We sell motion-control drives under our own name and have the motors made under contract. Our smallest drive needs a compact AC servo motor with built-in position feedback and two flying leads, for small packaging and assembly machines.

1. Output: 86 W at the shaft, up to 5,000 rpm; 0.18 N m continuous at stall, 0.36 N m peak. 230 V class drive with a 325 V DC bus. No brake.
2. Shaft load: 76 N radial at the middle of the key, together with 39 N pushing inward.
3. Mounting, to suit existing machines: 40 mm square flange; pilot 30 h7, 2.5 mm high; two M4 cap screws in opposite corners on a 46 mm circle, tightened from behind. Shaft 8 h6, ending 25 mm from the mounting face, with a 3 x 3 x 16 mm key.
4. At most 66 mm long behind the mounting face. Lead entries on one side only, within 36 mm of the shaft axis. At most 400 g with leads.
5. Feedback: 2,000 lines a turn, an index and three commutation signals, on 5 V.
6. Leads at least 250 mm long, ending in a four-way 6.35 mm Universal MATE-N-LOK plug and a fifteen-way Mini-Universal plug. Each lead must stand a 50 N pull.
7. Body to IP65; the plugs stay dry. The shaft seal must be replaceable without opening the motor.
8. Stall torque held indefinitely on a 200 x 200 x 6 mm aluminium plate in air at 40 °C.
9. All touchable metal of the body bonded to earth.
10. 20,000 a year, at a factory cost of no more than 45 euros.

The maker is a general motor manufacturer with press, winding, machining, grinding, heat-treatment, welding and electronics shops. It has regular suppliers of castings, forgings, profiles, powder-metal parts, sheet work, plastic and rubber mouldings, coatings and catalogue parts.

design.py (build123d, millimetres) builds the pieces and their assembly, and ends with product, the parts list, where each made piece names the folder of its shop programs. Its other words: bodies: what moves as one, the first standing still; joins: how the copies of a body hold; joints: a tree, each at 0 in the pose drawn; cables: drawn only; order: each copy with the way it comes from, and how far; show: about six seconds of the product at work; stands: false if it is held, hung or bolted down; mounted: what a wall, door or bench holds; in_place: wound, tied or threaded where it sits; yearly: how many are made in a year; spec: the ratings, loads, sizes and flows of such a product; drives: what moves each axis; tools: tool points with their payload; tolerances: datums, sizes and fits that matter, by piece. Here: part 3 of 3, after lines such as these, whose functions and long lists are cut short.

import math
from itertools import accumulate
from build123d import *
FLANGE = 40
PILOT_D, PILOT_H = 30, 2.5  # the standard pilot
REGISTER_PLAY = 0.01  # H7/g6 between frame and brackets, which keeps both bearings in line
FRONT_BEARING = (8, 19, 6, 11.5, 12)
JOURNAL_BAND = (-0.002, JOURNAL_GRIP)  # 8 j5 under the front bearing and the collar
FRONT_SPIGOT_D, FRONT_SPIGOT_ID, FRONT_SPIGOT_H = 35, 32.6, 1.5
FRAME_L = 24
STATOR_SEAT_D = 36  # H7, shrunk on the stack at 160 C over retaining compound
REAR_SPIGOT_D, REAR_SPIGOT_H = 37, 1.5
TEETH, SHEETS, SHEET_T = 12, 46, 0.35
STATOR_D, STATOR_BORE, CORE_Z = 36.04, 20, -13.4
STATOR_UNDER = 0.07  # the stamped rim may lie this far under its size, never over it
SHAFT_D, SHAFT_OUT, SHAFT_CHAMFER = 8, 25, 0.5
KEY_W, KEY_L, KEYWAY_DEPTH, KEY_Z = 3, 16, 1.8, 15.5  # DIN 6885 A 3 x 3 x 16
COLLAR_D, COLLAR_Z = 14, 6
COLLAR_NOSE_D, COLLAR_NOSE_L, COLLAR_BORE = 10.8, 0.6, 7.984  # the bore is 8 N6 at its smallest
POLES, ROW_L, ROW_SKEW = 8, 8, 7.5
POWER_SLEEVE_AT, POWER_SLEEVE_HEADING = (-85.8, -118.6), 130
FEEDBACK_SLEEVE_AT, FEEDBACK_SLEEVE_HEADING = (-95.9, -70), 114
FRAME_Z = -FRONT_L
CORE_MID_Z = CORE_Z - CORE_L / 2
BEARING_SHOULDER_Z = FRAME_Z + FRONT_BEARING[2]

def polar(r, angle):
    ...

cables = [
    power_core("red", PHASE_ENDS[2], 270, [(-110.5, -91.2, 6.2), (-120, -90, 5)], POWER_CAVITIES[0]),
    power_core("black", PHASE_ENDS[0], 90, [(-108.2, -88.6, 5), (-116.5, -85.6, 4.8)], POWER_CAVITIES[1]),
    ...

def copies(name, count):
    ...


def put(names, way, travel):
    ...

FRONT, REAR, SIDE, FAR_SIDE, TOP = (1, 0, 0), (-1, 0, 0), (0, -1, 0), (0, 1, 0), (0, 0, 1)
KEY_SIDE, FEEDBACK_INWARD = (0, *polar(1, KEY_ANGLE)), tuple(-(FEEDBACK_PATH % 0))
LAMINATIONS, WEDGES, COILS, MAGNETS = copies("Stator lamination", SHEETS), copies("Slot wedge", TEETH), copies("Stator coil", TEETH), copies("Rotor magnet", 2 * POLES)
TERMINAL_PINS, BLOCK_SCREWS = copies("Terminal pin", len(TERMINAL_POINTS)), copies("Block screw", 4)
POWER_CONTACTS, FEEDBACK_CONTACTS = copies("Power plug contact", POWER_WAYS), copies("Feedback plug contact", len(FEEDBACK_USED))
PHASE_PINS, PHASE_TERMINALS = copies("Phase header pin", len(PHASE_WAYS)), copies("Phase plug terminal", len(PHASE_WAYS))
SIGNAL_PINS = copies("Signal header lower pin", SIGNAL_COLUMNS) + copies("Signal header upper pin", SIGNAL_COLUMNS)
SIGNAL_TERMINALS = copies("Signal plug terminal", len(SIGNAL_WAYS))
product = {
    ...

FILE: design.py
    "tolerances": {
        "Frame": {"features": [{"at": [STATOR_SEAT_D / 2, 0, CORE_MID_Z - FRAME_Z], "size": "H7"},
                               {"at": [FRONT_SPIGOT_D / 2, 0, -FRONT_SPIGOT_H], "size": "H7"},
                               {"at": [REAR_SPIGOT_D / 2, 0, REAR_SPIGOT_H / 2 - FRAME_L], "size": "H7"}]},
        "Front bracket": {"features": [{"at": [PILOT_D / 2, 0, PILOT_H / 2], "size": "h7", "position": 0.03},
                                       {"at": [(FRONT_SPIGOT_D - REGISTER_PLAY) / 2, 0, FRAME_Z - FRONT_SPIGOT_H / 2], "size": "h6"}]},
        "Rear bracket": {"features": [{"at": [(REAR_SPIGOT_D - REGISTER_PLAY) / 2, 0, REAR_SPIGOT_H / 2], "size": "h6"}]},
        "Shaft": {"features": [{"at": [-FRONT_BEARING[0] / 2, 0, BEARING_SHOULDER_Z], "size": list(JOURNAL_BAND)}]},
        "Collar": {"features": [{"at": [COLLAR_BORE / 2, 0, COLLAR_Z / 2], "size": "H6"}]},
        "Stator lamination": {"features": [{"at": [STATOR_D / 2, 0, SHEET_T / 2], "size": [-STATOR_UNDER, 0]}]},
    },
    "stands": False,
    "mounted": ["Front bracket-1"],
    "cables": cables,
    "order": [
        {"group": "ring board", "steps": [{"put": ["Winding board-1"]}, put(["Phase header-1", *PHASE_PINS], REAR, 6)]},
        {"group": "terminal ring", "steps": [{"put": ["Terminal insulator-1"]}, put(TERMINAL_PINS, REAR, 5)]},  # the pins come moulded in
        # The stack is gauged under its bonding pressure, and sheets are left out or added until it lies within half a sheet of its drawn length.
        {"group": "stator", "steps": [
            {"put": [LAMINATIONS[0]]}, *[put(sheet, REAR, 5) for sheet in LAMINATIONS[1:]], {"put": ["Stack insulation-1"], "in_place": "poured"},
            put("End insulator-1", FRONT, 6), put("@terminal ring", REAR, 6),
            *[{"put": [c], "in_place": "wound"} for c in COILS], put(WEDGES, FRONT, 24), put("@ring board", REAR, 6)]},
        {"group": "rotor", "steps": [
            {"put": ["Shaft-1"]}, put("Rotor key-1", KEY_SIDE, 6), put("Rotor core-1", REAR, 40), *[put(MAGNETS[k:POLES:2], REAR, 40) for k in (0, 1)],  # north, then south
            put("Rotor core-2", REAR, 32), *[put(MAGNETS[POLES + k::2], REAR, 32) for k in (0, 1)],
            put(["Rear bearing inner ring-1", "Rear bearing outer ring-1"], REAR, 20)]},
        {"group": "front end", "steps": [
            {"put": ["Front bracket-1"]}, put(["Front bearing inner ring-1", "Front bearing outer ring-1"], REAR, 12), put("Bearing retainer-1", REAR, 6),
            put(copies("Retainer screw", 3), REAR, 10), put("@rotor", REAR, 40), put("Collar-1", FRONT, 30), put("Shaft seal-1", FRONT, 28)]},
        {"group": "read head", "steps": [{"put": ["Encoder board-1"]}, put("Photo array-1", FRONT, 5), put(["Signal header-1", *SIGNAL_PINS], REAR, 6),
                                         put("Encoder mask-1", FRONT, 5)]},
        {"group": "power lead", "steps": [
            {"put": ["Power cable-1"]}, put("Power seal-1", REAR, 24), put("Power cable ferrule-1", REAR, 4),
            put("Power shrink sleeve-1", (*polar(1, POWER_SLEEVE_HEADING), 0), 18)]},
        {"group": "feedback lead", "steps": [
            {"put": ["Feedback cable-1"]}, put("Encoder seal-1", FEEDBACK_INWARD, 22), put("Feedback cable ferrule-1", FEEDBACK_INWARD, 4),
            put("Feedback shrink sleeve-1", (*polar(1, FEEDBACK_SLEEVE_HEADING), 0), 18)]},
        # Lug and plugs, inner and outer, are crimped to their lead beforehand and hang on its cores
        {"group": "rear end", "steps": [
            {"put": ["Rear bracket-1"]}, put("Earth lug-1", FRONT, 12), put("@power lead", FRONT, 12), put("Earth screw-1", FRONT, 15), put("Wave washer-1", FRONT, 14)]},
        {"put": ["Frame-1"]}, put("@stator", REAR, 28), put("Spring pin-1", FRONT, 6), put("Spring pin-2", REAR, 6),
        put("@front end", FRONT, 48), put("@rear end", REAR, 24), put(copies("Through screw", 2), REAR, 50),
        put(["Phase plug-1", *PHASE_TERMINALS], SIDE, 4),  # by its ears, into the header's mouth at the housing's face; the cores' bow gives the travel
        put("Power block-1", SIDE, 16), put(BLOCK_SCREWS[:2], SIDE, 20),
        put("Encoder carrier-1", REAR, 12), put(copies("Carrier screw", 2), REAR, 14), put("Infrared emitter-1", REAR, 10),
        put("Hub shim-1", REAR, 8), put("Encoder hub-1", REAR, 12), put("Hub screw-1", REAR, 12),  # grips with 0.3 N m; the hardest reversal asks 0.015
        # A camera centres the disc's tracks on the turning shaft within 0.003 (1.1 arc minutes); current in two phases then holds the rotor,
        # the disc is turned to its commutation mark, and UV light cures its glue.
        put("Code disc-1", REAR, 8),
        # With the shaft turning, a stage shifts the board by its jig holes until A and B are strongest and 90 degrees apart (mask within 0.01);
        # the screws are then tightened and sealed, and the emitter's leads soldered.
        put("@read head", REAR, 8), put(copies("Board screw", 3), REAR, 12),
        # The signal plug is passed through the loose cover's window and mated on the open board; the cover then closes over the service loop.
        put("Cover O-ring-1", REAR, 18), put(["Signal plug-1", *SIGNAL_TERMINALS], FAR_SIDE, 5), put("Encoder cover-1", REAR, 18), put([*copies("Cover screw", 3), "Cover earth screw-1"], REAR, 26),
        put("@feedback lead", SIDE, 6), put("Encoder block-1", SIDE, 16), put(BLOCK_SCREWS[2:], SIDE, 20),
        put("Key-1", KEY_SIDE, 6), put("Label-1", TOP, 5),
        put(["Power plug-1", *POWER_CONTACTS], TOP, 15), put(["Feedback plug-1", *FEEDBACK_CONTACTS], TOP, 25),
    ],
    "show": [{"move": {"shaft": 90}, "seconds": 0.8}, {"move": {"shaft": 180}, "seconds": 0.8}, {"move": {"shaft": -180}, "seconds": 1.4},
             {"move": {"shaft": 1080}, "seconds": 3, "steady": True}],
    "spec": {
        "grams": 350, "volts": 230, "watts": 86,  # watts at the shaft
        "mates": [["Front bracket-1", "PCD 46"]],
        "loads": [{"on": "Shaft-1", "newtons": 76, "way": [0, 0, -1], "at": [KEY_Z, 0, FLANGE / 2]},
                  {"on": "Shaft-1", "newtons": 39, "way": list(REAR), "at": [SHAFT_OUT, 0, FLANGE / 2]}, {"joint": "shaft", "newton_metres": 0.36}],
    },
}
